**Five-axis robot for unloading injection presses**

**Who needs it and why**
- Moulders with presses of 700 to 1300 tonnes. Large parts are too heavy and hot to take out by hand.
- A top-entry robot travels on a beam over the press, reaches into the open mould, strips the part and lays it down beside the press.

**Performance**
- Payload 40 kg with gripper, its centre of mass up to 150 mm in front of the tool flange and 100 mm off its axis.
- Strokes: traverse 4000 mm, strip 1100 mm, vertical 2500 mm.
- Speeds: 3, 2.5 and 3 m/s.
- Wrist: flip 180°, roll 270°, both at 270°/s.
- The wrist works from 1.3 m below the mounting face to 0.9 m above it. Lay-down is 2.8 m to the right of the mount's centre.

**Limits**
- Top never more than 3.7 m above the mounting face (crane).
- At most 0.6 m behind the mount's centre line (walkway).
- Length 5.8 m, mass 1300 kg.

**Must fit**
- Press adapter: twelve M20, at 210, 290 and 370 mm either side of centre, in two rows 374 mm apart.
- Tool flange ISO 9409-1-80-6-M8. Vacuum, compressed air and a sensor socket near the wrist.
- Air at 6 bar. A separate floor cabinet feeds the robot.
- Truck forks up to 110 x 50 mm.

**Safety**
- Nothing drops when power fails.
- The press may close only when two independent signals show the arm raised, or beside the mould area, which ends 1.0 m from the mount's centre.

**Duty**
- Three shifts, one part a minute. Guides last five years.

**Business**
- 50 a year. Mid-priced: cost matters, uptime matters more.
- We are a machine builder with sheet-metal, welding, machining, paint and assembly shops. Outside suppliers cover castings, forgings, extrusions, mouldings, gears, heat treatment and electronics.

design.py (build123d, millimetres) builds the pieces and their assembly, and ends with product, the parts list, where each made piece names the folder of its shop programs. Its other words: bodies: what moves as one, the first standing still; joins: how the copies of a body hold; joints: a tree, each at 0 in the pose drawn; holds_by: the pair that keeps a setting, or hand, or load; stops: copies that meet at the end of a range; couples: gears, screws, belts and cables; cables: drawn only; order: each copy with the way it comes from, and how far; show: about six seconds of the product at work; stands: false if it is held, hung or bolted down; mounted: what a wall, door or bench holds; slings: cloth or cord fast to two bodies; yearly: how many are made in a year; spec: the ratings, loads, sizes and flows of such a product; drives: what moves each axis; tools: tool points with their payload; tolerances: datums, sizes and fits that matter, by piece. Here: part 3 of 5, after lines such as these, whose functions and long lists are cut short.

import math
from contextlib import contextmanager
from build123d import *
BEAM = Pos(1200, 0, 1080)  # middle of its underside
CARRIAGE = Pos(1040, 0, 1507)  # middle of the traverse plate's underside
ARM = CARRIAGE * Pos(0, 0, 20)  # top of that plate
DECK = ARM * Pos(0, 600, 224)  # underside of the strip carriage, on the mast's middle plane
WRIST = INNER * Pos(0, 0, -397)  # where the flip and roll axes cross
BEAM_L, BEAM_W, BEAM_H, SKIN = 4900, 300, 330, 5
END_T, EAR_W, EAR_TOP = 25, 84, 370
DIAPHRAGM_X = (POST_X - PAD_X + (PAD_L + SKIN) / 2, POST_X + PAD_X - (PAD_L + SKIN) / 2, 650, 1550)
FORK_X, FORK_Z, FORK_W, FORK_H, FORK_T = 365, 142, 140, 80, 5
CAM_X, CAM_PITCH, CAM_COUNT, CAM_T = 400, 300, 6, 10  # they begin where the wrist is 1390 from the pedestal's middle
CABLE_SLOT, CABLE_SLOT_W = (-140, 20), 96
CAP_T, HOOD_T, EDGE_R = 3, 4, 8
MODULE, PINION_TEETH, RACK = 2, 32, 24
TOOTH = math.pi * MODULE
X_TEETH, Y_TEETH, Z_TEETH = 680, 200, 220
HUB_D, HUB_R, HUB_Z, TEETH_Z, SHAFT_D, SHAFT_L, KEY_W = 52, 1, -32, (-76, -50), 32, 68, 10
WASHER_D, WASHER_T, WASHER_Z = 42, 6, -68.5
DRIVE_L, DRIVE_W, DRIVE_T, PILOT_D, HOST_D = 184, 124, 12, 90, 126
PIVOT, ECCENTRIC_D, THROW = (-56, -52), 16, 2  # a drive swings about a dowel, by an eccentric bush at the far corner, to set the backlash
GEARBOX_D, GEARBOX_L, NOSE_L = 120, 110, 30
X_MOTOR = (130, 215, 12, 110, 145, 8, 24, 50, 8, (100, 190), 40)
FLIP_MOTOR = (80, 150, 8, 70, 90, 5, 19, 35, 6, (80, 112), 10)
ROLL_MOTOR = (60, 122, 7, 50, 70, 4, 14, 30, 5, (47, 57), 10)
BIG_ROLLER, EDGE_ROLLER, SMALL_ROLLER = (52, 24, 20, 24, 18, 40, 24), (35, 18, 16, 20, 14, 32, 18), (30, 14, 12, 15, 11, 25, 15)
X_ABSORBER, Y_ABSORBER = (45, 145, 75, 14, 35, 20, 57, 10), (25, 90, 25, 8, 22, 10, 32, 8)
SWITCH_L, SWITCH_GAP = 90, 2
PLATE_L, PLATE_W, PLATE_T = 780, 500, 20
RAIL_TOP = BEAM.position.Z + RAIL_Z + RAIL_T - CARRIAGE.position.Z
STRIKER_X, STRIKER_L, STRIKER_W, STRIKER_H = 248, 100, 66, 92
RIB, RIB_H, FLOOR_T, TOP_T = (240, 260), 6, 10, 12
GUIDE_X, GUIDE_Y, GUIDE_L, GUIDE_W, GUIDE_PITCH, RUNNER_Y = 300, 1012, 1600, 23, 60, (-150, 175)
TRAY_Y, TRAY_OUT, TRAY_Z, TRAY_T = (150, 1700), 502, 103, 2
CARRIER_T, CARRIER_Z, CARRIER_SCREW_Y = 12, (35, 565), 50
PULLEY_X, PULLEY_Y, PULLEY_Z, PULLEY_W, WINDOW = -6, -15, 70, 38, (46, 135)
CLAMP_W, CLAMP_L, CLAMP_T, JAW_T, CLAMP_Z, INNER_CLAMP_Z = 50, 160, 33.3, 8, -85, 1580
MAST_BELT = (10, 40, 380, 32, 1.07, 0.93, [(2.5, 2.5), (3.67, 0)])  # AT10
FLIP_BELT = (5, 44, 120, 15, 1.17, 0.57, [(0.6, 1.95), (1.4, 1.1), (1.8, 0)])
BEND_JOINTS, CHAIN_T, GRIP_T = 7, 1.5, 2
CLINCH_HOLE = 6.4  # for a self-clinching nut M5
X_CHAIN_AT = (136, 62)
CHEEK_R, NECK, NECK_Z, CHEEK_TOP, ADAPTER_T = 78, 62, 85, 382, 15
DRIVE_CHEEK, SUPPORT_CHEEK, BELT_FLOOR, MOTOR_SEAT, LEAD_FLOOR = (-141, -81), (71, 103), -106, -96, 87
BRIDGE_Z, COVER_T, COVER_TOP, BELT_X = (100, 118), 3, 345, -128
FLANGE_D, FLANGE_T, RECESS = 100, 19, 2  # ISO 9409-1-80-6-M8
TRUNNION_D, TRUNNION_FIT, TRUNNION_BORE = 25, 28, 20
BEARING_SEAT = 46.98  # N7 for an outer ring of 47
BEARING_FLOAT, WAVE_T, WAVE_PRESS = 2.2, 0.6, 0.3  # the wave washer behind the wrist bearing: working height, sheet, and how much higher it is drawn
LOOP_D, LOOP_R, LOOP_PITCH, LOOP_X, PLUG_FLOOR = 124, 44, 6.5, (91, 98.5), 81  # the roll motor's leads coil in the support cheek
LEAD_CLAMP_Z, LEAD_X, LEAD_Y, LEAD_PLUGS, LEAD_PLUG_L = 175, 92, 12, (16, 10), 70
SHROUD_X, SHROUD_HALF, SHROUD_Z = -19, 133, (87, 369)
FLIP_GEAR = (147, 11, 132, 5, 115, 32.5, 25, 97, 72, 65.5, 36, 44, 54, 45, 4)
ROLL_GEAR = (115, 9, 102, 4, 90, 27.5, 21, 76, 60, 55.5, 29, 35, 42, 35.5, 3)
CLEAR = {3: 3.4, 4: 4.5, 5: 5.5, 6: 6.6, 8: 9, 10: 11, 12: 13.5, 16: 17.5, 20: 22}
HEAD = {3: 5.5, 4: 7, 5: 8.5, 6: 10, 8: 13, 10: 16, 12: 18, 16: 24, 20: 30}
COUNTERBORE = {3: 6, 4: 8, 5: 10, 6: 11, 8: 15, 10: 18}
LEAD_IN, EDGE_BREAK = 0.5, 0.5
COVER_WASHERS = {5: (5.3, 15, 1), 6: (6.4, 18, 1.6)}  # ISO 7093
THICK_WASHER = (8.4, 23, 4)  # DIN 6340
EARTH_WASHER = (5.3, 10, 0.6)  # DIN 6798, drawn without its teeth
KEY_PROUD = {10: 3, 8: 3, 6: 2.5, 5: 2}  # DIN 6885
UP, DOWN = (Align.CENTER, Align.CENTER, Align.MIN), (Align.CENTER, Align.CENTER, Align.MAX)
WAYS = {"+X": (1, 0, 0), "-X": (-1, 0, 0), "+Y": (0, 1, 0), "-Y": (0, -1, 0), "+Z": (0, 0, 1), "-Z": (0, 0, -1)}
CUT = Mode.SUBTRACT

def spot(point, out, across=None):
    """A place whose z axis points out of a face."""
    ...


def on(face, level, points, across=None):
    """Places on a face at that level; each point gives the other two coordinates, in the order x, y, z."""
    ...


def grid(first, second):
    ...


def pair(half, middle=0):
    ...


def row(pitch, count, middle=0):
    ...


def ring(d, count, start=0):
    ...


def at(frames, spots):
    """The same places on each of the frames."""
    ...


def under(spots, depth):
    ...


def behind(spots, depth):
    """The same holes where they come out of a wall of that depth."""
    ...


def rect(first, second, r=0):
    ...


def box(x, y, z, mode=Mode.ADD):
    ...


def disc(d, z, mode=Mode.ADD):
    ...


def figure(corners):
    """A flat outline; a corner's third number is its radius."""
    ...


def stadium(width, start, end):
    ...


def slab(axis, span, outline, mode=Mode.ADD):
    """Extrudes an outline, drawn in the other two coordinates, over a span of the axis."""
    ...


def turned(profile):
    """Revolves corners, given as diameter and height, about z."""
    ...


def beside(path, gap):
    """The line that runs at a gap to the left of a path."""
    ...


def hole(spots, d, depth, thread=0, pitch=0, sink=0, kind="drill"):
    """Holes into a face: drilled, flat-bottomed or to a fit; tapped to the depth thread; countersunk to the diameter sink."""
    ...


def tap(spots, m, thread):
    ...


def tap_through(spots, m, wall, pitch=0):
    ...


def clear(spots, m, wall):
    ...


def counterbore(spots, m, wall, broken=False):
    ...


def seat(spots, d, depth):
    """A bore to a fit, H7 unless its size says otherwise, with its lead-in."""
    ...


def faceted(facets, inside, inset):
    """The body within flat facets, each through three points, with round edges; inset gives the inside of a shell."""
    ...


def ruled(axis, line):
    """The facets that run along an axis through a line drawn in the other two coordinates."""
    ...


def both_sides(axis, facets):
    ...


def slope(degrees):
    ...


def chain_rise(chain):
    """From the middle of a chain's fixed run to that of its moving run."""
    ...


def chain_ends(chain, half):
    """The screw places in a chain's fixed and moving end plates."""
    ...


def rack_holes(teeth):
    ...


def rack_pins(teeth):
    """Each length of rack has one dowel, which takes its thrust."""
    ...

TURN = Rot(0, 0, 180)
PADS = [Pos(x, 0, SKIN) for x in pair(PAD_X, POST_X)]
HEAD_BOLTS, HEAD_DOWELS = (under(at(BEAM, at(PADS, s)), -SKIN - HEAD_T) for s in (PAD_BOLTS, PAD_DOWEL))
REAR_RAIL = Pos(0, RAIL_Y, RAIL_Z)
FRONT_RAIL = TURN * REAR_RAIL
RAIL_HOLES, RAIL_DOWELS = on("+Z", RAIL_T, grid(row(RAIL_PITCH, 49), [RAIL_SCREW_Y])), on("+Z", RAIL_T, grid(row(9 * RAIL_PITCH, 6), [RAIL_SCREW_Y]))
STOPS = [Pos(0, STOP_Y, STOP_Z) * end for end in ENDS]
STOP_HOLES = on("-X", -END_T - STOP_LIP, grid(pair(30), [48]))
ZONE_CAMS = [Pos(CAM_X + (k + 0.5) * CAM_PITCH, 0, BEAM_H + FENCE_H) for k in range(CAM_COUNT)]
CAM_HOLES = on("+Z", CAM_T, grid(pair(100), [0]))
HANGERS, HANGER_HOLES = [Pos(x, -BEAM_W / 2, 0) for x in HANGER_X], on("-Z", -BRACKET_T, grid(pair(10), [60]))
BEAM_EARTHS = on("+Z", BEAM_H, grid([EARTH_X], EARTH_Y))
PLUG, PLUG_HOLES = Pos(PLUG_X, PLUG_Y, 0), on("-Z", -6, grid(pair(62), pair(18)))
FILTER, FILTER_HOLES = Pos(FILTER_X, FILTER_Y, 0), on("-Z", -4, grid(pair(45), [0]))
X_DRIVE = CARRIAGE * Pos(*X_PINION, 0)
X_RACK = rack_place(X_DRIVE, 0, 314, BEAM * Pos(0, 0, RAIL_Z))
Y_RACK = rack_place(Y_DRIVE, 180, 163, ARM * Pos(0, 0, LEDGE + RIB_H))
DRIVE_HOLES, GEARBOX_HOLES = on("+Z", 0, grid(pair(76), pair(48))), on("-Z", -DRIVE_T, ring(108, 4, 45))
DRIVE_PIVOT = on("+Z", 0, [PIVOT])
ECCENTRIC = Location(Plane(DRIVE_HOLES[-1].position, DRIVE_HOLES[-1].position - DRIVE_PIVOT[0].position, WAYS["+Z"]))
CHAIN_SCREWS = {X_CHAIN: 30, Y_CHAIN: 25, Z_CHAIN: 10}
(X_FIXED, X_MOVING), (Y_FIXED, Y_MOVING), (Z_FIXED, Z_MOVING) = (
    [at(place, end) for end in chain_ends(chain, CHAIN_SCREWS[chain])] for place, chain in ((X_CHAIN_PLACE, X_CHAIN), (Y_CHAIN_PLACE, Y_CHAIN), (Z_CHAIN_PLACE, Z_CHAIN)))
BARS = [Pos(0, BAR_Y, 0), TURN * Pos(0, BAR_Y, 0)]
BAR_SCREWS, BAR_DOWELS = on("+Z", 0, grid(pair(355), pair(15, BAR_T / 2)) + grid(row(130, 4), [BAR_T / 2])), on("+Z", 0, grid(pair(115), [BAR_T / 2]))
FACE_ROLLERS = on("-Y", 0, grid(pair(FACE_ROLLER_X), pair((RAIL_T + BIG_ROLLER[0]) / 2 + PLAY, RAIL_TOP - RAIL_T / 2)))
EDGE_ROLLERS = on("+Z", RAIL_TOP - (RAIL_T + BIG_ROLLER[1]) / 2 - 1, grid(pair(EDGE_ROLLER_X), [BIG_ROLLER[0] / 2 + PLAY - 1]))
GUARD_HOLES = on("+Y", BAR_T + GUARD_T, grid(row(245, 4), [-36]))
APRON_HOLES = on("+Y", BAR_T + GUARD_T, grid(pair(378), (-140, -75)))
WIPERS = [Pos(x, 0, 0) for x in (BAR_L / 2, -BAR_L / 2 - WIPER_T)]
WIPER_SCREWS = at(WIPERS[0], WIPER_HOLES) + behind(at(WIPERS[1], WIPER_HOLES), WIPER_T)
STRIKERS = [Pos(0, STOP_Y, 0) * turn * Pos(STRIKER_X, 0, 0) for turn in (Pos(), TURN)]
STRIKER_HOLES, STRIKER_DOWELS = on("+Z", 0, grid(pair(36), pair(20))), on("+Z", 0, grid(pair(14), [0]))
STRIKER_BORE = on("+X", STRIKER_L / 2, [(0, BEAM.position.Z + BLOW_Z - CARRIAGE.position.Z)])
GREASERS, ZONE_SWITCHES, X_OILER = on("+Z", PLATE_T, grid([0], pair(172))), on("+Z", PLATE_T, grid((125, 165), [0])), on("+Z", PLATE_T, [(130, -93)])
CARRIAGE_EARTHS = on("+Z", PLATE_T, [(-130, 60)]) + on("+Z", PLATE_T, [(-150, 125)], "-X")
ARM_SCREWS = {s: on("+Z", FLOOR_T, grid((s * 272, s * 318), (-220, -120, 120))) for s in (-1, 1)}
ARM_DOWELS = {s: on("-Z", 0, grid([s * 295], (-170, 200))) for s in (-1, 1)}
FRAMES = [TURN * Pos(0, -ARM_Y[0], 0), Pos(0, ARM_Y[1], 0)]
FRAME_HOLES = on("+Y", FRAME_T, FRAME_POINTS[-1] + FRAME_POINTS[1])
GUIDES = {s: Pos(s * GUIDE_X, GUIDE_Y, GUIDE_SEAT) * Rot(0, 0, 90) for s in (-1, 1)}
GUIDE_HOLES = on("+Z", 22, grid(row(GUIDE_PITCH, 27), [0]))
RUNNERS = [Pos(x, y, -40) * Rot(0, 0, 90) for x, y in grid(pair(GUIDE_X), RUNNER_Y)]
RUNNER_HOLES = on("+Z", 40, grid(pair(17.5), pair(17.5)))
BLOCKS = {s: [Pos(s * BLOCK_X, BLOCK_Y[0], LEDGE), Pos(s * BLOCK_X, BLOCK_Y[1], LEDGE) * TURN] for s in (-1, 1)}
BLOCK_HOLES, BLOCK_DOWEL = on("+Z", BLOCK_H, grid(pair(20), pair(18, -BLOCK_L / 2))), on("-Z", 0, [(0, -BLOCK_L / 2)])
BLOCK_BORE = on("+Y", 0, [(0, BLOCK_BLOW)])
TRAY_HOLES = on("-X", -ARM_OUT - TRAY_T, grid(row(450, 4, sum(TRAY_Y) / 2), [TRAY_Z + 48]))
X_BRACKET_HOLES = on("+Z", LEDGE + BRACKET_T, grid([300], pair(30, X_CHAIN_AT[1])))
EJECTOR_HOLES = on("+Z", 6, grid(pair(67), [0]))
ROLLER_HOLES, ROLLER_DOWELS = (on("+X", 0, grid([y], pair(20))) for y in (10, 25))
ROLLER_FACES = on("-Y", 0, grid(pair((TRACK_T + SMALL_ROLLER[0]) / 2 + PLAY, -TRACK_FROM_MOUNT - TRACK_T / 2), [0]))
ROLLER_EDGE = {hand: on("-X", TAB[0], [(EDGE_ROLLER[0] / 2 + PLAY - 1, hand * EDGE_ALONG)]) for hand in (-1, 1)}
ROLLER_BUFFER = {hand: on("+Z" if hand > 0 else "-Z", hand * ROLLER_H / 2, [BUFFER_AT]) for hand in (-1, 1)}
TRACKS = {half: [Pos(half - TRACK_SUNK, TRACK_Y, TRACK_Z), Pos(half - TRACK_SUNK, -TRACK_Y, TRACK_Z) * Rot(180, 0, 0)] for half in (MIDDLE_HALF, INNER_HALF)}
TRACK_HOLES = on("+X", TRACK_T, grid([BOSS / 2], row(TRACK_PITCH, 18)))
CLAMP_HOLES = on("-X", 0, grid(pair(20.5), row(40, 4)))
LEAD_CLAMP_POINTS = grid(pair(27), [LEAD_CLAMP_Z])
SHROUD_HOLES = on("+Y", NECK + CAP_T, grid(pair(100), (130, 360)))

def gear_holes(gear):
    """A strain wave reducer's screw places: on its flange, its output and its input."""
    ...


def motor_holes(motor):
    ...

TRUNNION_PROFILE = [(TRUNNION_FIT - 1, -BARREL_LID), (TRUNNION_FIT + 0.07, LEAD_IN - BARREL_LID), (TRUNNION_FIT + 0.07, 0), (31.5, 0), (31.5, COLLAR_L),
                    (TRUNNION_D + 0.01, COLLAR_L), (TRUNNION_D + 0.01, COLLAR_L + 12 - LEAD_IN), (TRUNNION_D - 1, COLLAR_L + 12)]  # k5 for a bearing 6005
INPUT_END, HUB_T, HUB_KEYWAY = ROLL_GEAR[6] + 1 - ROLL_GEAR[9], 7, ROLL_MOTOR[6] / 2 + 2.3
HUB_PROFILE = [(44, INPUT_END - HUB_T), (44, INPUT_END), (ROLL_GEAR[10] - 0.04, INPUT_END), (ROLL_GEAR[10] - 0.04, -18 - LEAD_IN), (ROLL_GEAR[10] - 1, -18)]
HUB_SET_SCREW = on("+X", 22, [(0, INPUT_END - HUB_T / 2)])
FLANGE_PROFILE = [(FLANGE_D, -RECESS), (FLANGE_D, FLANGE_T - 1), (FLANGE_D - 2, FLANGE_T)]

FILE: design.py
def make_roll_hub():
    bore, key, ends = ROLL_MOTOR[6], ROLL_MOTOR[8], (HUB_PROFILE[0][1], HUB_PROFILE[-1][1])
    with BuildPart() as hub:
        turned([(0, ends[0]), *HUB_PROFILE, (0, ends[1])])
        seat(on("-Z", ends[0], [(0, 0)]), bore, ends[1] - ends[0])
        box((0, HUB_KEYWAY), pair(key / 2), ends, CUT)  # keyway DIN 6885, 5 x 5
        counterbore(under(gear_holes(ROLL_GEAR)[2], -HUB_T), 3, HUB_T)
        tap_through(HUB_SET_SCREW, 4, 22 - HUB_KEYWAY)
    return hub.part


def make_tool_flange():
    back = on("-Z", -RECESS, [(0, 0)])
    with BuildPart() as flange:
        turned([(0, -RECESS), *FLANGE_PROFILE, (0, FLANGE_T)])
        seat(back, ROLL_GEAR[7], RECESS)
        hole(back, ROLL_GEAR[11] + 5, RECESS + 2, kind="flat")
        counterbore(on("+Z", FLANGE_T, ring(ROLL_GEAR[8], 12)), 4, FLANGE_T)
        seat([Pos(0, 0, FLANGE_T)], 50, 6)  # ISO 9409-1-80-6-M8: pilot, six threads and a dowel hole
        tap(on("+Z", FLANGE_T, ring(80, 6, 30)), 8, 12)
        seat(on("+Z", FLANGE_T, [(40, 0)]), 8, 10)
    return flange.part


def shroud_body(inset):
    front, (low, high) = NECK + CAP_T, SHROUD_Z
    tray = both_sides("X", ruled("Z", [(SHROUD_HALF + 80 * slope(6), front - 80), (SHROUD_HALF, front)])) + ruled("X", [(front, low - 12), (front, high + 12), (front - 96, high + 24), (front - 96, low - 24), (front, low - 12)])
    bulge = both_sides("X", ruled("Z", [(80, front), (55, front + 20)])) + ruled("X", [(front, 350), (front + 20, 310), (front + 20, 180), (front, 125)]) + ruled("Z", [(0, 0), (1, 0)])
    with BuildPart() as body:
        add(faceted(bulge, (0, front, 230), inset))
        split(bisect_by=Plane.XZ.offset(CAP_T + 2 - front), keep=Keep.BOTTOM)
        add(faceted(tray, (0, 30, 230), inset))
    return body.part


def make_wrist_shroud():
    with BuildPart() as half:
        add(shroud_body(0))
        add(shroud_body(CAP_T), mode=CUT)
        box(pair(200), (0.5, 200), SHROUD_Z, Mode.INTERSECT)
        clear(SHROUD_HOLES, 5, CAP_T)
    return half.part


# ---------------------------------------------------------------- bought: fasteners

def hexagon(flats, z, mode=Mode.ADD):
    slab("Z", z, ring(flats / math.cos(math.pi / 6), 6), mode)


def make_screw(standard, m, length):
    with BuildPart() as screw:
        if standard == "ISO4026":
            disc(m, (-length, 0))
        elif standard == "ISO10642":
            turned([(0, 0), (2.24 * m, 0), (m, -0.62 * m), (m, -length), (0, -length)])
        elif standard == "ISO7380":
            d = min(1.9 * m, 10.5)
            turned([(0, 0.55 * m), (0.75 * m, 0.55 * m), (0.9 * d, 0.22 * m), (d, 0.08 * m), (d, 0), (m, 0), (m, -length), (0, -length)])
        elif standard == "ISO4017":
            disc(m, (-length, 0))
            hexagon(HEAD[m], (0, 0.625 * m))
        else:
            turned([(0, m), (HEAD[m], m), (HEAD[m], 0), (m, 0), (m, -length), (0, -length)])
        if standard != "ISO4017":
            top = screw.part.bounding_box().max.Z
            hexagon((0.8 if standard == "ISO4762" else 0.55) * m, (top - 0.4 * m, top), CUT)
    return screw.part


def make_nut(m, flats, height):
    with BuildPart() as nut:
        hexagon(flats, (0, height))
        disc(m, (0, height), CUT)
    return nut.part


def make_clinch_nut():
    with BuildPart() as nut:
        turned([(5, -0.9), (CLINCH_HOLE, -0.9), (CLINCH_HOLE, 0), (8.7, 0), (8.7, 2), (5, 2)])
    return nut.part


def make_ring(inside, outside, length):
    """Washers, standoffs and the rings of ball bearings."""
    with BuildPart() as part:
        disc(outside, (0, length))
        disc(inside, (0, length), CUT)
    return part.part


def make_dowel(d, length):
    with BuildPart() as pin:
        turned([(0, 0), (0.8 * d, 0), (d, 0.1 * d), (d, length - 0.1 * d), (0.8 * d, length), (0, length)])
    return pin.part


def make_circlip():
    with BuildPart() as clip:
        with BuildSketch():
            with Locations((0, 0.5)):
                Circle(11.6)
            with Locations((0, -10)):
                Rectangle(11.6, 6)
            Circle(9.5, mode=CUT)
            Rectangle(3.6, 20, align=(Align.CENTER, Align.MAX), mode=CUT)
            with Locations((-3.8, -10.9), (3.8, -10.9)):
                Circle(1, mode=CUT)
        extrude(amount=1.2)
    return clip.part


def make_buffer(d, height, m, stud):
    with BuildPart() as buffer:
        turned([(0, -stud), (m, -stud), (m, 0), (d, 0), (d, height - 2), (d - 4, height), (0, height)])
    return buffer.part


def make_absorber(size):
    d, length, stroke, rod, *_ = size
    with BuildPart() as body:
        turned([(0, -length), (d - 2, -length), (d, 1 - length), (d, -1), (d - 2, 0), (0, 0)])
        disc(rod + 0.1, (-20, 0), CUT)
        disc(rod + 6.1, (-30 - stroke, -20), CUT)
    return body.part


def make_plunger(size):
    """A spring inside the absorber brings it out again."""
    _, _, stroke, rod, button, button_l, *_ = size
    with BuildPart() as plunger:
        turned([(0, -28), (rod + 6, -28), (rod + 6, -20), (rod, -20), (rod, stroke), (button, stroke), (button, stroke + button_l - 1), (button - 2, stroke + button_l), (0, stroke + button_l)])
    return plunger.part


def make_slotted_nut(size):
    m, d, height = size[0], size[6], size[7]
    with BuildPart() as nut:
        disc(d, (0, height))
        disc(m, (0, height), CUT)
        with PolarLocations(d / 2, 4):
            Box(5, 7, height, align=UP, mode=CUT)
    return nut.part


def make_eccentric_bush():
    with BuildPart() as bush:
        with Locations((THROW, 0, 0)):
            Cylinder(ECCENTRIC_D / 2 - 0.03, DRIVE_T - 1, align=DOWN)
        hexagon(24, (0, THICK_WASHER[2]))
        disc(8.1, pair(DRIVE_T), CUT)
    return bush.part


def make_wave_washer():
    rise = (BEARING_FLOAT + WAVE_PRESS - WAVE_T) / 2
    wave = lambda d: Edge.make_spline([(x, y, rise + rise * math.cos(3 * math.atan2(y, x))) for x, y in ring(d, 36)], periodic=True)
    with BuildPart() as washer:
        extrude(Face.make_surface_from_curves(wave(39.2), wave(46.6)), amount=WAVE_T, dir=WAYS["+Z"])
    return washer.part


# ---------------------------------------------------------------- bought: guides

def make_cam_follower(size):
    """The roller turns on needles round its stud; the two are drawn as one piece"""
    d, width, stud, collar, collar_l, stud_l, _ = size
    with BuildPart() as follower:
        turned([(0, -stud_l), (stud, -stud_l), (stud, -collar_l), (collar - 0.03, -collar_l), (collar - 0.03, 0), (0.8 * d, 0), (0.8 * d, 1), (d - 1, 1), (d, 1.5), (d, width + 0.5), (d - 1, width + 1), (0, width + 1)])
        for end in ((width - 4, width + 1), (-stud_l, 5 - stud_l)):  # a key in either end turns the eccentric
            hexagon(8 if stud > 12 else 6, end, CUT)
    return follower.part


def guide_section(play):
    w, n, h = GUIDE_W / 2 + play, 8.3 + play, 22 + play
    side = [(w, 0), (w, 10), (n, 12.8), (n, 15), (w, 17.6), (w, h - 1), (w - 1, h)]
    return side + [(-u, v) for u, v in side[::-1]]


def make_guide_rail():
    with BuildPart() as rail:
        slab("X", pair(GUIDE_L / 2), guide_section(0))
        hole(GUIDE_HOLES, 7, 22)
        hole(GUIDE_HOLES, 11, 9)
    return rail.part


def make_runner_block():
    with BuildPart() as block:
        box(pair(29), pair(24), (5.5, 40))
        box(pair(42), pair(23.3), (5.5, 38.3))
        slab("X", pair(42), guide_section(0.15), CUT)
        hole(RUNNER_HOLES, 6, 8)
    return block.part


def make_grease_stick():
    """Its spring presses the stick on the rail; it is drawn just clear"""
    drop = RAIL_TOP - PLATE_T
    with BuildPart() as holder:
        turned([(0, drop + 0.05), (12, drop + 0.05), (12, drop + 4), (17, drop + 4), (17, -PLATE_T), (20, -PLATE_T), (20, 30), (17, 32), (0, 32)])
        hexagon(24, (0, 8))
    return holder.part


def make_oiler():
    with BuildPart() as oiler:
        turned([(0, -10), (12, -10), (12, 10), (40, 14), (56, 28), (56, 105), (52, 107), (52, 124), (44, 130), (0, 130)])
        hexagon(19, (0, 8))
    return oiler.part


# ---------------------------------------------------------------- bought: drives

def make_rack(teeth):
    root, flank = RACK - 2.25 * MODULE, slope(20) * MODULE
    tooth = [(TOOTH / 4 - 1.25 * flank, root), (TOOTH / 4 + flank, RACK), (0.75 * TOOTH - flank, RACK), (0.75 * TOOTH + 1.25 * flank, root)]
    outline = Wire.make_polygon([(teeth * TOOTH, root), (teeth * TOOTH, 0), (0, 0), (0, root)] + [(k * TOOTH + u, v) for k in range(teeth) for u, v in tooth])
    with BuildPart() as bore:
        disc(CLEAR[6], (-RACK, 0))
        disc(COUNTERBORE[6], (-7, 0))
    pins = [s * Solid.make_cylinder(3, RACK) for s in under(rack_pins(teeth), RACK)]
    return Solid.extrude(Face(outline), (0, 0, RACK)).cut(*[s * bore.part for s in rack_holes(teeth)], *pins)  # matched lengths, drawn as one


def make_stator(motor):
    side, length, flange, pilot, circle, m, shaft, _, _, sockets, proud = motor
    half = side / 2
    flat = (circle - HEAD[m] - 2) / math.sqrt(2) - half
    octagon = lambda k: [(k * u, k * v) for u, v in ((half, -flat), (half, flat), (flat, half), (-flat, half), (-half, flat), (-half, -flat), (-flat, -half), (flat, -half))]
    cap = 0.78 * length
    with BuildPart() as stator:
        slab("Z", (0, flange), rect(pair(half), pair(half), side / 10))
        disc(pilot - 0.03, (-3, 0))
        slab("Z", (flange, cap), octagon(1))
        slab("Z", (cap, length), octagon(0.86))  # brake and encoder
        for x, y in grid(row(flat / 2, 4), pair(half)):
            box(pair(side / 65, x), pair(2, y), (flange + 10, cap - 10), CUT)
        with Locations(on("+X", half - 12, grid([0], sockets))):
            Cylinder(side / 13, proud + 12, align=UP)
        hole(motor_holes(motor), m + 1.5, flange)
        disc(shaft + 1, (-3, flange), CUT)
        disc(half + 1, (flange, length / 2), CUT)
    return stator.part


def keyed(d, key, z, mode=Mode.ADD):
    """A shaft end with its key, or the bore that takes it."""
    room = 0 if mode == CUT else 0.02
    disc(d - room, z, mode)
    box((0, d / 2 + KEY_PROUD[key] + (0.3 if mode == CUT else 0)), pair(key / 2 - room), z if mode == CUT else (z[0] + 2, z[1] - 6), mode)


def make_rotor(motor):
    side, length, flange, _, _, _, shaft, shaft_l, key, _, _ = motor
    with BuildPart() as rotor:
        keyed(shaft, key, (-shaft_l, 0))
        disc(shaft + 0.9, (0, flange + 1))
        disc(side / 2, (flange + 0.05, length / 2 - 0.05))
        hole(on("-Z", -shaft_l, [(0, 0)]), 6, 15)
    return rotor.part


INPUT_Z, INPUT_SCREW_Z, INPUT_THREAD = (52, 104), 90, 5.8


def make_gearbox_housing(motor):
    half = motor[0] / 2
    with BuildPart() as housing:
        turned([(0, -NOSE_L), (PILOT_D - 2, -NOSE_L), (PILOT_D - 0.03, 1 - NOSE_L), (PILOT_D - 0.03, 0), (GEARBOX_D - 2, 0), (GEARBOX_D, 1), (GEARBOX_D, 24), (GEARBOX_D - 3, 25), (GEARBOX_D - 3, 60),
                (GEARBOX_D, 61), (GEARBOX_D, 74), (0, 74)])  # the nose holds the taper roller bearings, close to the pinion
        slab("Z", (74, GEARBOX_L), rect(pair(half), pair(half), half / 5))
        for d, z in ((45.1, (-NOSE_L, 10)), (71, (10, 50)), (56.1, (50, 58)), (52, (58, GEARBOX_L)), (motor[3], (GEARBOX_L - 4, GEARBOX_L))):
            disc(d, z, CUT)
        hole(under(GEARBOX_HOLES, DRIVE_T), 8, 16)
        hole(under(motor_holes(motor), motor[2] - GEARBOX_L), 8, 16)
        hole(on("+X", half, [(0, INPUT_SCREW_Z)]), 10, half - 20)
    return housing.part


def make_gearbox_output():
    with BuildPart() as shaft:
        keyed(SHAFT_D, KEY_W, (-SHAFT_L, HUB_Z))
        turned([(0, HUB_Z), (45, HUB_Z), (45, 10.05), (70, 10.05), (70, 49.95), (40, 49.95), (40, INPUT_Z[0] - 0.05), (0, INPUT_Z[0] - 0.05)])
        hole(on("-Z", -SHAFT_L, [(0, 0)]), 8, 19)
    return shaft.part


def make_gearbox_input(motor):
    with BuildPart() as hub:
        disc(44, INPUT_Z)
        disc(56, (INPUT_Z[0], 57.95))
        keyed(motor[6], motor[8], (GEARBOX_L - motor[7] - 1, INPUT_Z[1]), CUT)
        hole(on("+X", 22, [(0, INPUT_SCREW_Z)]), 6, 22 - motor[6] / 2)
    return hub.part


def make_wave_housing(gear):
    flange, thick, _, m, body, depth, face, output, _, _, _, shaft, *_ = gear
    with BuildPart() as housing:
        turned([(0, -depth), (body - 2, -depth), (body - 0.03, 1 - depth), (body - 0.03, 0), (flange, 0), (flange, thick), (body, thick), (body, face - 4), (0, face - 4)])
        clear(gear_holes(gear)[0], m, thick)
        disc(output + 0.1, (2, face), CUT)
        disc(output + 6.1, (2, 8), CUT)  # crossed roller bearing
        disc(shaft + 0.1, (-depth, face), CUT)
    return housing.part


def make_wave_output(gear):
    m, face, output, shaft = gear[3], gear[6], gear[7], gear[11]
    with BuildPart() as part:
        turned([(shaft + 0.9, 2.05), (output + 6, 2.05), (output + 6, 7.95), (output - 0.03, 7.95), (output - 0.03, face - LEAD_IN), (output - 1, face), (shaft + 0.9, face)])
        disc(shaft + 4.1, (2, 6), CUT)
        hole(gear_holes(gear)[1], m, 2 * m)
    return part.part


def make_wave_input(gear):
    depth, face, length, bore, shaft, end, m = gear[5], gear[6], gear[9], gear[10], gear[11], gear[12], gear[14]
    low = face + 1 - length
    with BuildPart() as part:
        turned([(bore, low), (end - 0.02, low), (end - 0.02, -depth - 0.05), (shaft, -depth - 0.05), (shaft, 2.05), (shaft + 4, 2.05), (shaft + 4, 5.9), (shaft, 5.9), (shaft, face + 1), (bore, face + 1)])
        hole(gear_holes(gear)[2], m, INPUT_THREAD)
    return part.part


def belt_sizes(belt):
    """Pitch radius and distance of the pulleys."""
    return belt[0] * belt[1] / (2 * math.pi), belt[0] * (belt[2] - belt[1]) / 2


def tooth_corners(belt, room=0):
    half = [(u + room, depth + (room if depth else 0)) for u, depth in belt[6]]
    return [(-u, depth) for u, depth in half[::-1]] + half


def make_belt(belt):
    pitch, _, teeth, width, back, land, _ = belt
    r, apart = belt_sizes(belt)

    def point(s, h):
        turn, s = divmod(s, pitch * teeth / 2)
        a = max(0, s - apart) / r
        x, y = min(s, apart) + (r + h) * math.sin(a), (r + h) * math.cos(a)
        return (apart - x, -y) if turn else (x, y)

    inside = Wire.make_polygon([point((k + 0.5) * pitch + u, -land - depth) for k in range(teeth) for u, depth in tooth_corners(belt)])
    return Solid.extrude(Pos(0, 0, -width / 2) * Face(stadium(2 * (r + back), (0, 0), (apart, 0)).wire(), [inside]), (0, 0, width))


def pulley(belt, width, flange):
    pitch, teeth, land = belt[0], belt[1], belt[5]
    r = belt_sizes(belt)[0]
    corners = [Vector(r - land - depth, 0).rotate(Axis.Z, math.degrees(((k + 0.5) * pitch + u) / r)) for k in range(teeth) for u, depth in tooth_corners(belt, 0.15)]
    slab("Z", pair(width / 2 - flange), Face(Wire.make_polygon(corners)))
    for side in (-1, 1):
        disc(2 * r + 6, (side * width / 2, side * (width / 2 - flange)))


def make_idler_pulley():
    with BuildPart() as part:
        pulley(MAST_BELT, PULLEY_W, 2)
        disc(41, pair(PULLEY_W / 2), CUT)
        seat(on("+Z", PULLEY_W / 2, [(0, 0)]) + on("-Z", -PULLEY_W / 2, [(0, 0)]), BEARING_SEAT, 14)
    return part.part


def make_belt_jaw():
    pitch = MAST_BELT[0]
    with BuildPart() as jaw:
        box((CLAMP_T, CLAMP_T + JAW_T), pair(CLAMP_W / 2), pair(CLAMP_L / 2))
        for z in row(pitch, CLAMP_L // pitch):
            slab("Y", pair(MAST_BELT[3] / 2 + 0.25), [(CLAMP_T + depth, z + u) for u, depth in tooth_corners(MAST_BELT, 0.1)], CUT)
        hole(under(CLAMP_HOLES, CLAMP_T), 5, JAW_T)
    return jaw.part


FLIP_PULLEY_W = 21
FLIP_PULLEY = WRIST * spot((BELT_X, 0, 0), "+X", "+Z")
FLIP_INPUT_Z = DRIVE_CHEEK[1] + FLIP_GEAR[6] + 1 - FLIP_GEAR[9] - BELT_X
FLIP_SHAFT_Z = MOTOR_SEAT - FLIP_MOTOR[7] - BELT_X
FLIP_PULLEY_HOLES = on("-Z", -FLIP_PULLEY_W / 2, ring(FLIP_GEAR[13], 6, 30))


def make_reducer_pulley():
    with BuildPart() as part:
        pulley(FLIP_BELT, FLIP_PULLEY_W, 2)
        disc(FLIP_GEAR[12], (FLIP_INPUT_Z, FLIP_PULLEY_W), CUT)
        disc(FLIP_GEAR[10] - 6, pair(FLIP_PULLEY_W), CUT)
        clear(FLIP_PULLEY_HOLES, 4, FLIP_PULLEY_W)
        hole(FLIP_PULLEY_HOLES, 8, 6)
    return part.part


def make_motor_pulley():
    with BuildPart() as part:
        pulley(FLIP_BELT, FLIP_PULLEY_W, 2)
        disc(36, (0, 19))
        keyed(FLIP_MOTOR[6], FLIP_MOTOR[8], (FLIP_SHAFT_Z, 19), CUT)
        disc(CLEAR[6], pair(FLIP_PULLEY_W), CUT)
        disc(14, (-FLIP_PULLEY_W, FLIP_SHAFT_Z - 3), CUT)
    return part.part


# ---------------------------------------------------------------- bought: chains, air and electrics

def make_chain(chain):
    """Side links with their seams, rims, cross bars and an end plate for each run; the links are drawn thin-walled and as one piece"""
    pitch, height, width, fixed, moving, outward = chain
    t, h, w = CHAIN_T, height / 2, width / 2
    turns = [0] * (fixed + 1) + [180 * k / BEND_JOINTS for k in range(1, BEND_JOINTS)] + [180] * (moving + 1)
    pins = [(-pitch, 0)]
    for a in map(math.radians, turns):
        pins.append((pins[-1][0] + pitch * math.cos(a), pins[-1][1] + pitch * math.sin(a)))
    spine = [pins[0], *pins[fixed + 1:fixed + 1 + BEND_JOINTS], pins[-1]]
    band = lambda a, b: figure(beside(spine, a) + beside(spine, b)[::-1])
    links = [Pos(*p) * Rot(0, 0, a) for p, a in zip(pins, turns)]
    with BuildSketch() as seam:
        Circle(0.86 * h)
        Circle(0.86 * h - height / 30, mode=CUT)
        Rectangle(height, 1.4 * h, align=(Align.MAX, Align.CENTER), mode=Mode.INTERSECT)
        Circle(height / 14)
    sheet = lambda face, y0, y1: Solid.extrude(Plane.XZ.offset(-y0) * face, (0, y1 - y0, 0))
    side = Face(band(-h, h).wire(), [link * wire for link in links[1:] for wire in seam.wires()])
    rims = [band(-h, t - h).face(), band(h - t, h).face()]
    bar = lambda link, length, level: link * Pos(pitch / 2, level) * Face.make_rect(length, t)
    bars = [bar(link, share * pitch, level) for link in links[1:-1] for share, level in ((0.6, h - t / 2), (0.25, t / 2 - h))] + [bar(links[0], pitch, t / 2 - h), bar(links[-1], pitch, outward * (t / 2 - h))]
    rim = w - height / 9
    parts = [sheet(side, s * w, s * (w - t)) for s in (-1, 1)] + [sheet(f, s * (w - t), s * rim) for s in (-1, 1) for f in rims] + [sheet(f, -rim, rim) for f in bars]
    bores = [s * Pos(0, 0, -t) * Solid.make_cylinder(CLEAR[5] / 2, t) for end in chain_ends(chain, CHAIN_SCREWS[chain]) for s in end]
    return parts[0].fuse(*parts[1:]).cut(*bores)


def make_cable_grip(chain, end):
    """The strain relief in a chain's fixed (0) or moving (1) end link; its halves and rubber inserts are drawn as one piece"""
    pitch, height, width, fixed, moving, side = chain
    x, z, outward, floor = ((fixed - moving) * pitch, chain_rise(chain), 1, side) if end else (0, 0, -1, -1)
    inner, heel, lane = height / 2 - CHAIN_T, -pitch / 2 - 7, 2 + list(CHAIN_SCREWS).index(chain)
    section = [(heel, inner), (-1, inner), (-1, 0.5 - inner), (-9, 0.5 - inner), (-9, inner - GRIP_T), (heel, inner - GRIP_T)]
    with BuildPart() as grip:
        slab("Y", pair(width / 2 - CHAIN_T - 0.5), [(x + u, z + floor * v) for u, v in section])
        clear(under(chain_ends(chain, CHAIN_SCREWS[chain])[end], -GRIP_T), 5, GRIP_T)
        for d, (across, layer) in [(line[0], line[lane]) for line in HARNESS.values() if len(line) > lane and line[lane]]:
            hole(on("+X", x - 1, [(across, z + outward * layer)]), d, 8)
    return grip.part


def make_cable_sleeve():
    """It lines the trunnion from end to end, and grips the roll motor's leads; its two halves are drawn as one"""
    end, grip = TRUNNION_PROFILE[0][1] - TRUNNION_PROFILE[-1][1], 10
    with BuildPart() as bush:
        turned([(0, end), (TRUNNION_BORE - 0.5, end), (TRUNNION_BORE + 0.05, end + LEAD_IN), (TRUNNION_BORE + 0.05, 0), (26, 0), (26, 1), (18, 1), (18, end + grip), (0, end + grip)])
        for y, kind in zip(pair(5), ("power", "encoder")):
            hole(on("+Z", end + grip, [(y, 0)]), HARNESS[f"roll {kind}"][0], grip)
    return bush.part


LUG_BARREL = (9, 23, 3.5)  # from, to, radius


def make_earth_terminal():
    start, end, r = LUG_BARREL
    with BuildPart() as terminal:
        disc(10, (0, 1))
        box((0, start + 1), pair(2.5), (0, 1))
        with Locations(on("+X", start, [(0, r + 0.2)])):
            Cylinder(r, end - start, align=UP)
        disc(5.3, (0, 1), CUT)
    return terminal.part


def make_base_connector():
    with BuildPart() as plug:
        slab("Z", (-6, 0), rect(pair(70), pair(28), 6))
        slab("Z", (-30, -6), rect(pair(54), pair(24), 6))
        slab("Y", pair(22), [(-52, -30), (52, -30), (52, -50, 8), (28, -69, 8), (-28, -69, 8), (-52, -50, 8)])
        for x in pair(30):  # locking levers
            box(pair(8, x), pair(27), (-42, -16))
        slab("Z", (-20, 0), rect(pair(48), pair(19), 5), CUT)
        clear(PLUG_HOLES, 5, 6)
    return plug.part

def make_filter_regulator():
    with BuildPart() as unit:
        slab("Z", (-4, 0), rect(pair(55), pair(25), 5))
        slab("Z", (-75, -4), rect(pair(32), pair(25), 6))
        turned([(0, -75), (46, -75), (46, -150), (30, -168), (10, -168), (10, -182), (0, -182)])  # bowl and drain
        with Locations(on("+Y", 25, [(0, -40)])):
            Cylinder(20, 20, align=UP)  # gauge
        slab("Z", (-65, -15), rect(pair(25), (-75, -25)))  # shut-off and exhaust valve
        with Locations(on("-Z", -65, [(0, -50)])):
            Cylinder(16, 25, align=UP)  # its knob
        hole(on("+X", 16, [(-50, -80)]), 8, 32)  # for a padlock
        hole(on("-Y", -75, [(0, -40)]), 21, 14)  # inlet G1/2
        hole([Pos()], 10, 15)
        clear(FILTER_HOLES, 5, 4)
    return unit.part


EJECTOR_PORTS = {"air": (-8, 28), "vacuum": (8, 42), "lead": (-8, 56), "pressure": (8, 16)}


def make_ejector():
    with BuildPart() as unit:
        slab("Z", (0, 6), rect(pair(75), pair(20), 4))
        slab("Z", (6, 66), rect(pair(55), pair(20), 3))
        box((-20, 15), pair(15), (66, 76))  # digital vacuum switch
        with Locations(on("-X", -55, EJECTOR_PORTS.values())):
            Cylinder(6.5, 4, align=UP)
        clear(EJECTOR_HOLES, 5, 6)
    return unit.part


def make_proximity_switch():
    with BuildPart() as switch:
        turned([(0, 0), (10, 0), (10, 2), (12, 2), (12, SWITCH_L - 10), (9, SWITCH_L - 10), (9, SWITCH_L), (0, SWITCH_L)])
    return switch.part


def make_gland():
    with BuildPart() as gland:
        turned([(0, -8), (12, -8), (12, 5.5), (16.7, 5.5), (16.7, 16), (12, 22), (0, 22)])
        hexagon(15, (0, 3.5))
        disc(6.5, (-8, 22), CUT)
    return gland.part


def make_slot_grommet():
    lining = lambda gap: rect((CABLE_SLOT[0] + gap, CABLE_SLOT[1] - gap), pair(CABLE_SLOT_W / 2 - gap, X_CHAIN_AT[1]), 15 - gap)
    with BuildPart() as grommet:
        slab("Z", (BEAM_H, BEAM_H + 2), lining(-4))
        slab("Z", (BEAM_H - SKIN, BEAM_H), lining(0))
        slab("Z", (BEAM_H - SKIN - 2, BEAM_H - SKIN), lining(-0.8))
        slab("Z", (BEAM_H - SKIN - 2, BEAM_H + 2), lining(2), CUT)
    return grommet.part


def make_lead_plug(d):
    """A plug and its in-line socket, drawn mated"""
    half = [(0, -LEAD_PLUG_L / 2), (0.6 * d, -LEAD_PLUG_L / 2), (d, -22), (d, -1), (d - 1, -1)]
    with BuildPart() as plug:
        turned(half + [(u, -z) for u, z in half[::-1]])
    return plug.part


def make_lead_clamp():
    """It holds the roll motor's two plugs, and earths their shells; its two halves are drawn as one"""
    top = LEAD_X + 10
    with BuildPart() as clamp:
        slab("X", (PLUG_FLOOR, top), rect(pair(33), pair(10, LEAD_CLAMP_Z), 3))
        for y, d in zip(pair(LEAD_Y), LEAD_PLUGS):
            hole(on("+Z", LEAD_CLAMP_Z + 10, [(LEAD_X, y)]), d, 20)
        counterbore(on("+X", top, LEAD_CLAMP_POINTS), 4, top - PLUG_FLOOR)
    return clamp.part


def make_panel_fitting(d, length, bore, valve=False):
    """The tool's socket and its air couplings, all M16 x 1.5."""
    with BuildPart() as fitting:
        turned([(0, -9), (16, -9), (16, 0), (d, 0), (d, length - 1), (d - 2, length), (0, length)])
        hexagon(20, (0, 5))
        disc(bore, (-9, length), CUT)
        if valve:
            disc(bore, (5, 7))  # its poppet, shut until the gripper's tube pushes it open
    return fitting.part


# ---------------------------------------------------------------- assembly: every copy's place, its body and its step

# Every screw and nut but the earth screws is set with medium threadlocker.
PLACES, BODIES, SCREWS, DOWELS, PLUNGERS, JOINS, ORDER = {}, {"frame": []}, {}, {}, [], [], []
BENCH = [ORDER]
STANDARDS = {"Cap screw": "ISO4762", "Button screw": "ISO7380", "Countersunk screw": "ISO10642", "Set screw": "ISO4026", "Hexagon bolt": "ISO4017"}


def copy(name, body, places):
    names = []
    for place in places if isinstance(places, list) else [places]:
        PLACES.setdefault(name, []).append(place)
        names.append(f"{name}-{len(PLACES[name])}")
    BODIES.setdefault(body, []).extend(names)
    return names


def heading(way):
    """A named way, or that of a place's z axis."""
    return list(WAYS[way]) if isinstance(way, str) else [round(v, 4) + 0 for v in Plane(way).z_dir]


def put(names, way=None, travel=0):
    BENCH[-1].append({"put": names, "from": heading(way), "travel": travel} if travel else {"put": names, "in_place": way} if way else {"put": names})
    return names


def fit(name, body, places, way=None, travel=0):
    return put(copy(name, body, places), way, travel)


def drive_in(name, body, spots, travel):
    """Copies that each come along their own axis: one step for each way."""
    return [n for way in dict.fromkeys(tuple(heading(s)) for s in spots) for like in [[s for s in spots if tuple(heading(s)) == way]] for n in fit(name, body, like, like[0], travel)]


def screw(kind, m, length, body, spots):
    name = f"{kind} M{m}x{length}"
    SCREWS[name] = (STANDARDS[kind], m, length)
    return drive_in(name, body, spots, length + 2)


def cover_screw(kind, m, length, body, spots):
    """A large washer spreads the screw's force over the plastic."""
    drive_in(f"Large washer M{m}", body, spots, 5)
    screw(kind, m, length, body, under(spots, -COVER_WASHERS[m][2]))


def join(how, first, second):
    JOINS.extend([a, b, how] for a in first for b in second)


def dowel(d, length, body, spots, host):
    """Pins that are pressed into the host, until their ends are at the spots."""
    name = f"Dowel {d}x{length}"
    DOWELS[name] = (d, length)
    join("press", drive_in(name, body, under(spots, length), length + 2), host)


def earth(body, spots):
    """A cable lug over a serrated washer, on a patch that is masked from the coating."""
    drive_in("Earth washer", body, spots, 5)
    drive_in("Earth terminal", body, under(spots, -EARTH_WASHER[2]), 10)
    screw("Button screw", 5, 10, body, under(spots, -EARTH_WASHER[2] - 1))


def absorber(axis, size, body, face, proud):
    """It goes in from the front, and a nut locks it where it stands proud of that face."""
    name, place, plunger = f"{axis} absorber", face * Pos(0, 0, proud), f"plunger {len(PLUNGERS) + 1}"
    unit = put(copy(name, body, place) + copy(f"{name} plunger", plunger, place), place, size[1])
    PLUNGERS.append((plunger, body, place, size[2], unit))
    drive_in(f"{name} nut", body, [face], proud + size[2] + size[5])


@contextmanager
def group(name, way, travel):
    """What is built aside on the bench, and then goes in as one."""
    BENCH.append([])
    yield
    ORDER.append({"group": name, "steps": BENCH.pop()})
    put(["@" + name], way, travel)


def followers(name, size, body, spots):
    drive_in(f"{name} cam follower", body, spots, size[5] + 2)
    drive_in(f"{name} follower nut", body, behind(spots, size[6]), size[5] - size[6] + 2)


def rack_drive(axis, body, place, motor, host, plate="Drive plate", rise=0):
    """Planetary reducer, pinion and servo motor are built on their plate; rise is the height of its flange."""
    name, down, top, flange = axis.capitalize(), place * Rot(180, 0, 0), place * TURN, place * Pos(0, 0, rise)
    seat_, bolts = top * Pos(0, 0, GEARBOX_L), at(flange, DRIVE_HOLES)
    dowel(8, 24, body, at(flange, DRIVE_PIVOT), host)
    with group(f"{axis} drive", place, 110):
        fit(plate, body, place)
        put(copy(f"{name} reducer", body, top) + copy(f"{name} reducer output", f"{axis} pinion", place) + copy(f"{name} reducer input", f"{axis} rotor", top), place, 110)
        screw("Cap screw", 8, 25, body, at(place, GEARBOX_HOLES))
        fit("Pinion", f"{axis} pinion", place, down, 60)
        fit("End washer", f"{axis} pinion", down * Pos(0, 0, -WASHER_Z), down, 12)
        screw("Countersunk screw", 8, 20, f"{axis} pinion", [down * Pos(0, 0, WASHER_T - WASHER_Z)])
        put(copy(f"{name} motor", body, seat_) + copy(f"{name} motor rotor", f"{axis} rotor", seat_), place, 55)
        screw("Cap screw", 8, 25, body, at(seat_, motor_holes(motor)))
        screw("Set screw", 6, 8, f"{axis} rotor", at(top, on("+X", motor[6] / 2 + KEY_PROUD[motor[8]] + 8, [(0, INPUT_SCREW_Z)])))
    drive_in("Thick washer", body, bolts[:-1], 5)
    fit("Eccentric bush", body, flange * ECCENTRIC, place, 15)
    screw("Cap screw", 8, 35, body, under(bolts, -THICK_WASHER[2]))


def pinned_rack(name, body, place, teeth, way, host):
    fit(name, body, place, way, 40)
    screw("Cap screw", 6, 30, body, under(at(place, rack_holes(teeth)), 7))
    dowel(6, 32, body, at(place, rack_pins(teeth)), host)


def chain_end(name, body, chain, place, end, length):
    """Two screws hold a chain's end link and the strain relief in it."""
    spots = at(place, chain_ends(chain, CHAIN_SCREWS[chain])[end])
    fit(f"{name} {'moving' if end else 'fixed'} cable grip", body, place, place * Rot(0, -90, 0), chain[0])
    screw("Button screw", 5, length, body, under(spots, -GRIP_T))


def roller_set(body, frame, blocks, plate, pin):
    """Four roller blocks close round a stage's tracks from the sides, and each is pinned twice; those at +y carry the buffers."""
    for hand, name in ((1, "Right roller block"), (-1, "Left roller block")):
        for place in at(frame, blocks[hand]):
            rear = place.position.Y > frame.position.Y
            with group(f"{body} rollers {hand} {'rear' if rear else 'front'}", "+Y" if rear else "-Y", 40):
                block = fit(name, body, place)
                followers("Mast", SMALL_ROLLER, body, at(place, ROLLER_FACES))
                followers("Mast edge", EDGE_ROLLER, body, at(place, ROLLER_EDGE[hand]))
                if rear:
                    drive_in("Stage buffer", body, at(place, ROLLER_BUFFER[hand]), 12)
            dowel(8, pin, body, under(at(place, ROLLER_DOWELS), 12 - pin), block)
            screw("Cap screw", 8, 35 if plate > CARRIER_T else 25, body, under(at(place, ROLLER_HOLES), -plate))


def tracks(body, frame, half):
    fit("Mast track", body, at(frame, TRACKS[half]), "+X", 20)
    screw("Countersunk screw", 6, 20, body, at(at(frame, TRACKS[half]), TRACK_HOLES))


def bearing(name, place, inner_body, outer_body, way):
    return put(copy(f"{name} inner ring", inner_body, place) + copy(f"{name} outer ring", outer_body, place), way, 65)


def wave_reducer(name, place, housing, output, input_, way=None, travel=0):
    put(copy(f"{name} reducer", housing, place) + copy(f"{name} reducer output", output, place) + copy(f"{name} reducer input", input_, place), way, travel)


# 1. Pedestal and beam are welded, then bolted together
foot = fit("Foot plate", "frame", Pos())
halves = fit("Pedestal half", "frame", Pos(), "+Z", 50) + fit("Pedestal half", "frame", TURN, "-X", 50)
head = fit("Head plate", "frame", Pos(), "+Z", 50)
join("weld", halves, foot + head)
join("weld", halves[:1], halves[1:])
join("press", fit("Beam dowel", "frame", behind(HEAD_DOWELS, 0), "+Z", 25), head)
with group("beam", "+Z", 40):
    bottom = fit("Beam bottom", "frame", BEAM)
    ribs = fit("Diaphragm", "frame", [BEAM * Pos(x, 0, 0) for x in DIAPHRAGM_X], "+Z", 30) + fit("End plate", "frame", [BEAM * Pos(x, 0, 0) for x in (BEAM_L / 2, END_T - BEAM_L / 2)], "+Z", 30)
    pads = fit("Beam pad", "frame", at(BEAM, PADS), "+Z", 30)
    join("weld", pads + ribs, bottom)
    sides = fit("Beam side", "frame", BEAM * Pos(0, -BEAM_W / 2, 0), "-Y", 30)
    pockets = fit("Fork pocket", "frame", [BEAM * Pos(x, 0, FORK_Z) for x in pair(FORK_X)], "+Y", 30)
    sides = sides + fit("Beam side", "frame", BEAM * TURN * Pos(0, -BEAM_W / 2, 0), "+Y", 30)
    top = fit("Beam top", "frame", BEAM, "+Z", 40)
    seats = fit("Front seat", "frame", BEAM, "+Z", 40) + fit("Rear seat", "frame", BEAM, "+Z", 40)
    join("weld", sides, bottom + pads + ribs + pockets + top)
    join("weld", seats + ribs + fit("Chain guide", "frame", BEAM, "+Z", 40), top)  # the tongues' welds are ground flush before the seats go on
    for k in range(2):
        join("weld", [seats[k]], [sides[k]])
        join("weld", [pads[k]], [ribs[k]])
screw("Hexagon bolt", 16, 45, "frame", HEAD_BOLTS)

# 2. Rails, rack and fittings of the beam
for rail, bar in zip(at(BEAM, [FRONT_RAIL, REAR_RAIL]), seats):
    fit("Traverse rail", "frame", rail, "+Z", 30)
    dowel(10, 35, "frame", at(rail, RAIL_DOWELS), [bar])
    screw("Countersunk screw", 10, 35, "frame", at(rail, RAIL_HOLES))
pinned_rack("Traverse rack", "frame", X_RACK, X_TEETH, "+Z", seats[:1])
join("snap", fit("Slot grommet", "frame", BEAM, "+Z", 20), top)
earth("frame", at(BEAM, BEAM_EARTHS))
fit("Zone cam", "frame", at(BEAM, ZONE_CAMS), "+Z", 20)
screw("Countersunk screw", 5, 16, "frame", at(at(BEAM, ZONE_CAMS), CAM_HOLES))
fit("Base connector", "frame", BEAM * PLUG, "-Z", 30)
screw("Cap screw", 5, 12, "frame", at(BEAM * PLUG, PLUG_HOLES))
fit("Filter regulator", "frame", BEAM * FILTER, "-Z", 30)
screw("Button screw", 5, 10, "frame", at(BEAM * FILTER, FILTER_HOLES))
fit("Lead hanger", "frame", at(BEAM, HANGERS), "-Z", 30)
screw("Button screw", 5, 12, "frame", at(at(BEAM, HANGERS), HANGER_HOLES))
fit("End stop", "frame", at(BEAM, STOPS), "+Z", 70)
screw("Cap screw", 8, 35, "frame", at(at(BEAM, STOPS), STOP_HOLES))

# 3. The traverse carriage is lowered, the roller bars close round the rails, and the drive drops in from above
with group("traverse carriage", "+Z", 120):
    plate = fit("Carriage plate", "carriage", CARRIAGE)
    for striker in at(CARRIAGE, STRIKERS):
        fit("Striker", "carriage", striker, "-Z", 20)
        dowel(12, 35, "carriage", under(at(striker, STRIKER_DOWELS), -15), plate)
        screw("Cap screw", 10, 30, "carriage", under(at(striker, STRIKER_HOLES), 11 - PLATE_T))
        absorber("Traverse", X_ABSORBER, "carriage", striker * STRIKER_BORE[0], 12)
        drive_in("Traverse absorber nut", "carriage", behind(at(striker, STRIKER_BORE), STRIKER_L), 35)
for bar, way in zip(at(CARRIAGE, BARS), ("+Y", "-Y")):
    with group(f"roller bar {way}", way, 80):
        fit("Roller bar", "carriage", bar)
        followers("Traverse", BIG_ROLLER, "carriage", at(bar, FACE_ROLLERS + EDGE_ROLLERS))
        for wiper in WIPERS:
            fit("Rail wiper", "carriage", bar * wiper, "+X" if (bar * wiper).position.X > bar.position.X else "-X", 20)
        screw("Button screw", 5, 12, "carriage", at(bar, WIPER_SCREWS))
    join("press", fit("Carriage dowel", "carriage", under(at(bar, BAR_DOWELS), 15), "+Z", 40), plate)
    screw("Cap screw", 10, 30, "carriage", under(at(bar, BAR_SCREWS), 11 - PLATE_T))
    fit("Guard strip", "carriage", bar, way, 20)
    screw("Button screw", 6, 12, "carriage", at(bar, GUARD_HOLES))
    fit("Roller cover", "carriage", bar, way, 20)
    screw("Countersunk screw", 4, 10, "carriage", at(bar, APRON_HOLES))
rack_drive("traverse", "carriage", X_DRIVE, X_MOTOR, plate, "Drive well", PLATE_T + DRIVE_T)
drive_in("Grease stick", "carriage", at(CARRIAGE, GREASERS), 80)
drive_in("Rack oiler", "carriage", at(CARRIAGE, X_OILER), 15)
ZONE_TIPS = under(at(CARRIAGE, ZONE_SWITCHES), (ARM.position - (BEAM * ZONE_CAMS[0]).position).Z - CAM_T - SWITCH_GAP)
drive_in("Proximity switch", "carriage", ZONE_TIPS, 70)
drive_in("Switch nut", "carriage", at(CARRIAGE, ZONE_SWITCHES), 30)
earth("carriage", at(CARRIAGE, CARRIAGE_EARTHS))

# 4. Strip arm
join("press", fit("Carriage dowel", "carriage", behind(at(ARM, ARM_DOWELS[-1] + ARM_DOWELS[1]), -PLATE_T), "+Z", 25), plate)
profiles = {}
for side, name in ((-1, "Left profile"), (1, "Right profile")):
    profiles[side] = fit(name, "carriage", ARM, "+Z", 40)
    screw("Cap screw", 10, 25, "carriage", at(ARM, ARM_SCREWS[side]))
    fit("Guide rail", "carriage", ARM * GUIDES[side], "+Z", 100)
    screw("Cap screw", 6, 25, "carriage", under(at(ARM * GUIDES[side], GUIDE_HOLES), 9))
fit("Runner block", "strip carriage", at(DECK, RUNNERS), "-Y", 620)
for frame, way in zip(at(ARM, FRAMES), ("-Y", "+Y")):
    fit("Frame plate", "carriage", frame, way, 30)
    screw("Cap screw", 8, 35, "carriage", at(frame, FRAME_HOLES))
pinned_rack("Strip rack", "carriage", Y_RACK, Y_TEETH, "+Z", profiles[-1])
for side in (-1, 1):
    for block in at(ARM, BLOCKS[side]):
        dowel(12, 35, "carriage", behind(at(block, BLOCK_DOWEL), 35 - TOP_T), profiles[side])
        with group(f"stop block {len(PLUNGERS)}", "+Z", 100):
            fit("Stop block", "carriage", block)
            absorber("Strip", Y_ABSORBER, "carriage", block * BLOCK_BORE[0], 10)
        screw("Cap screw", 8, 90, "carriage", at(block, BLOCK_HOLES))
with group("chain tray", "-X", 30):
    chain_tray = fit("Chain tray", "carriage", ARM)
    join("press", drive_in("Clinch nut", "carriage", behind(Y_FIXED, CHAIN_T + TRAY_T), 5), chain_tray)
screw("Button screw", 5, 8, "carriage", at(ARM, TRAY_HOLES))
fit("Traverse chain bracket", "carriage", ARM, "+Z", 100)
screw("Cap screw", 6, 16, "carriage", at(ARM, X_BRACKET_HOLES))
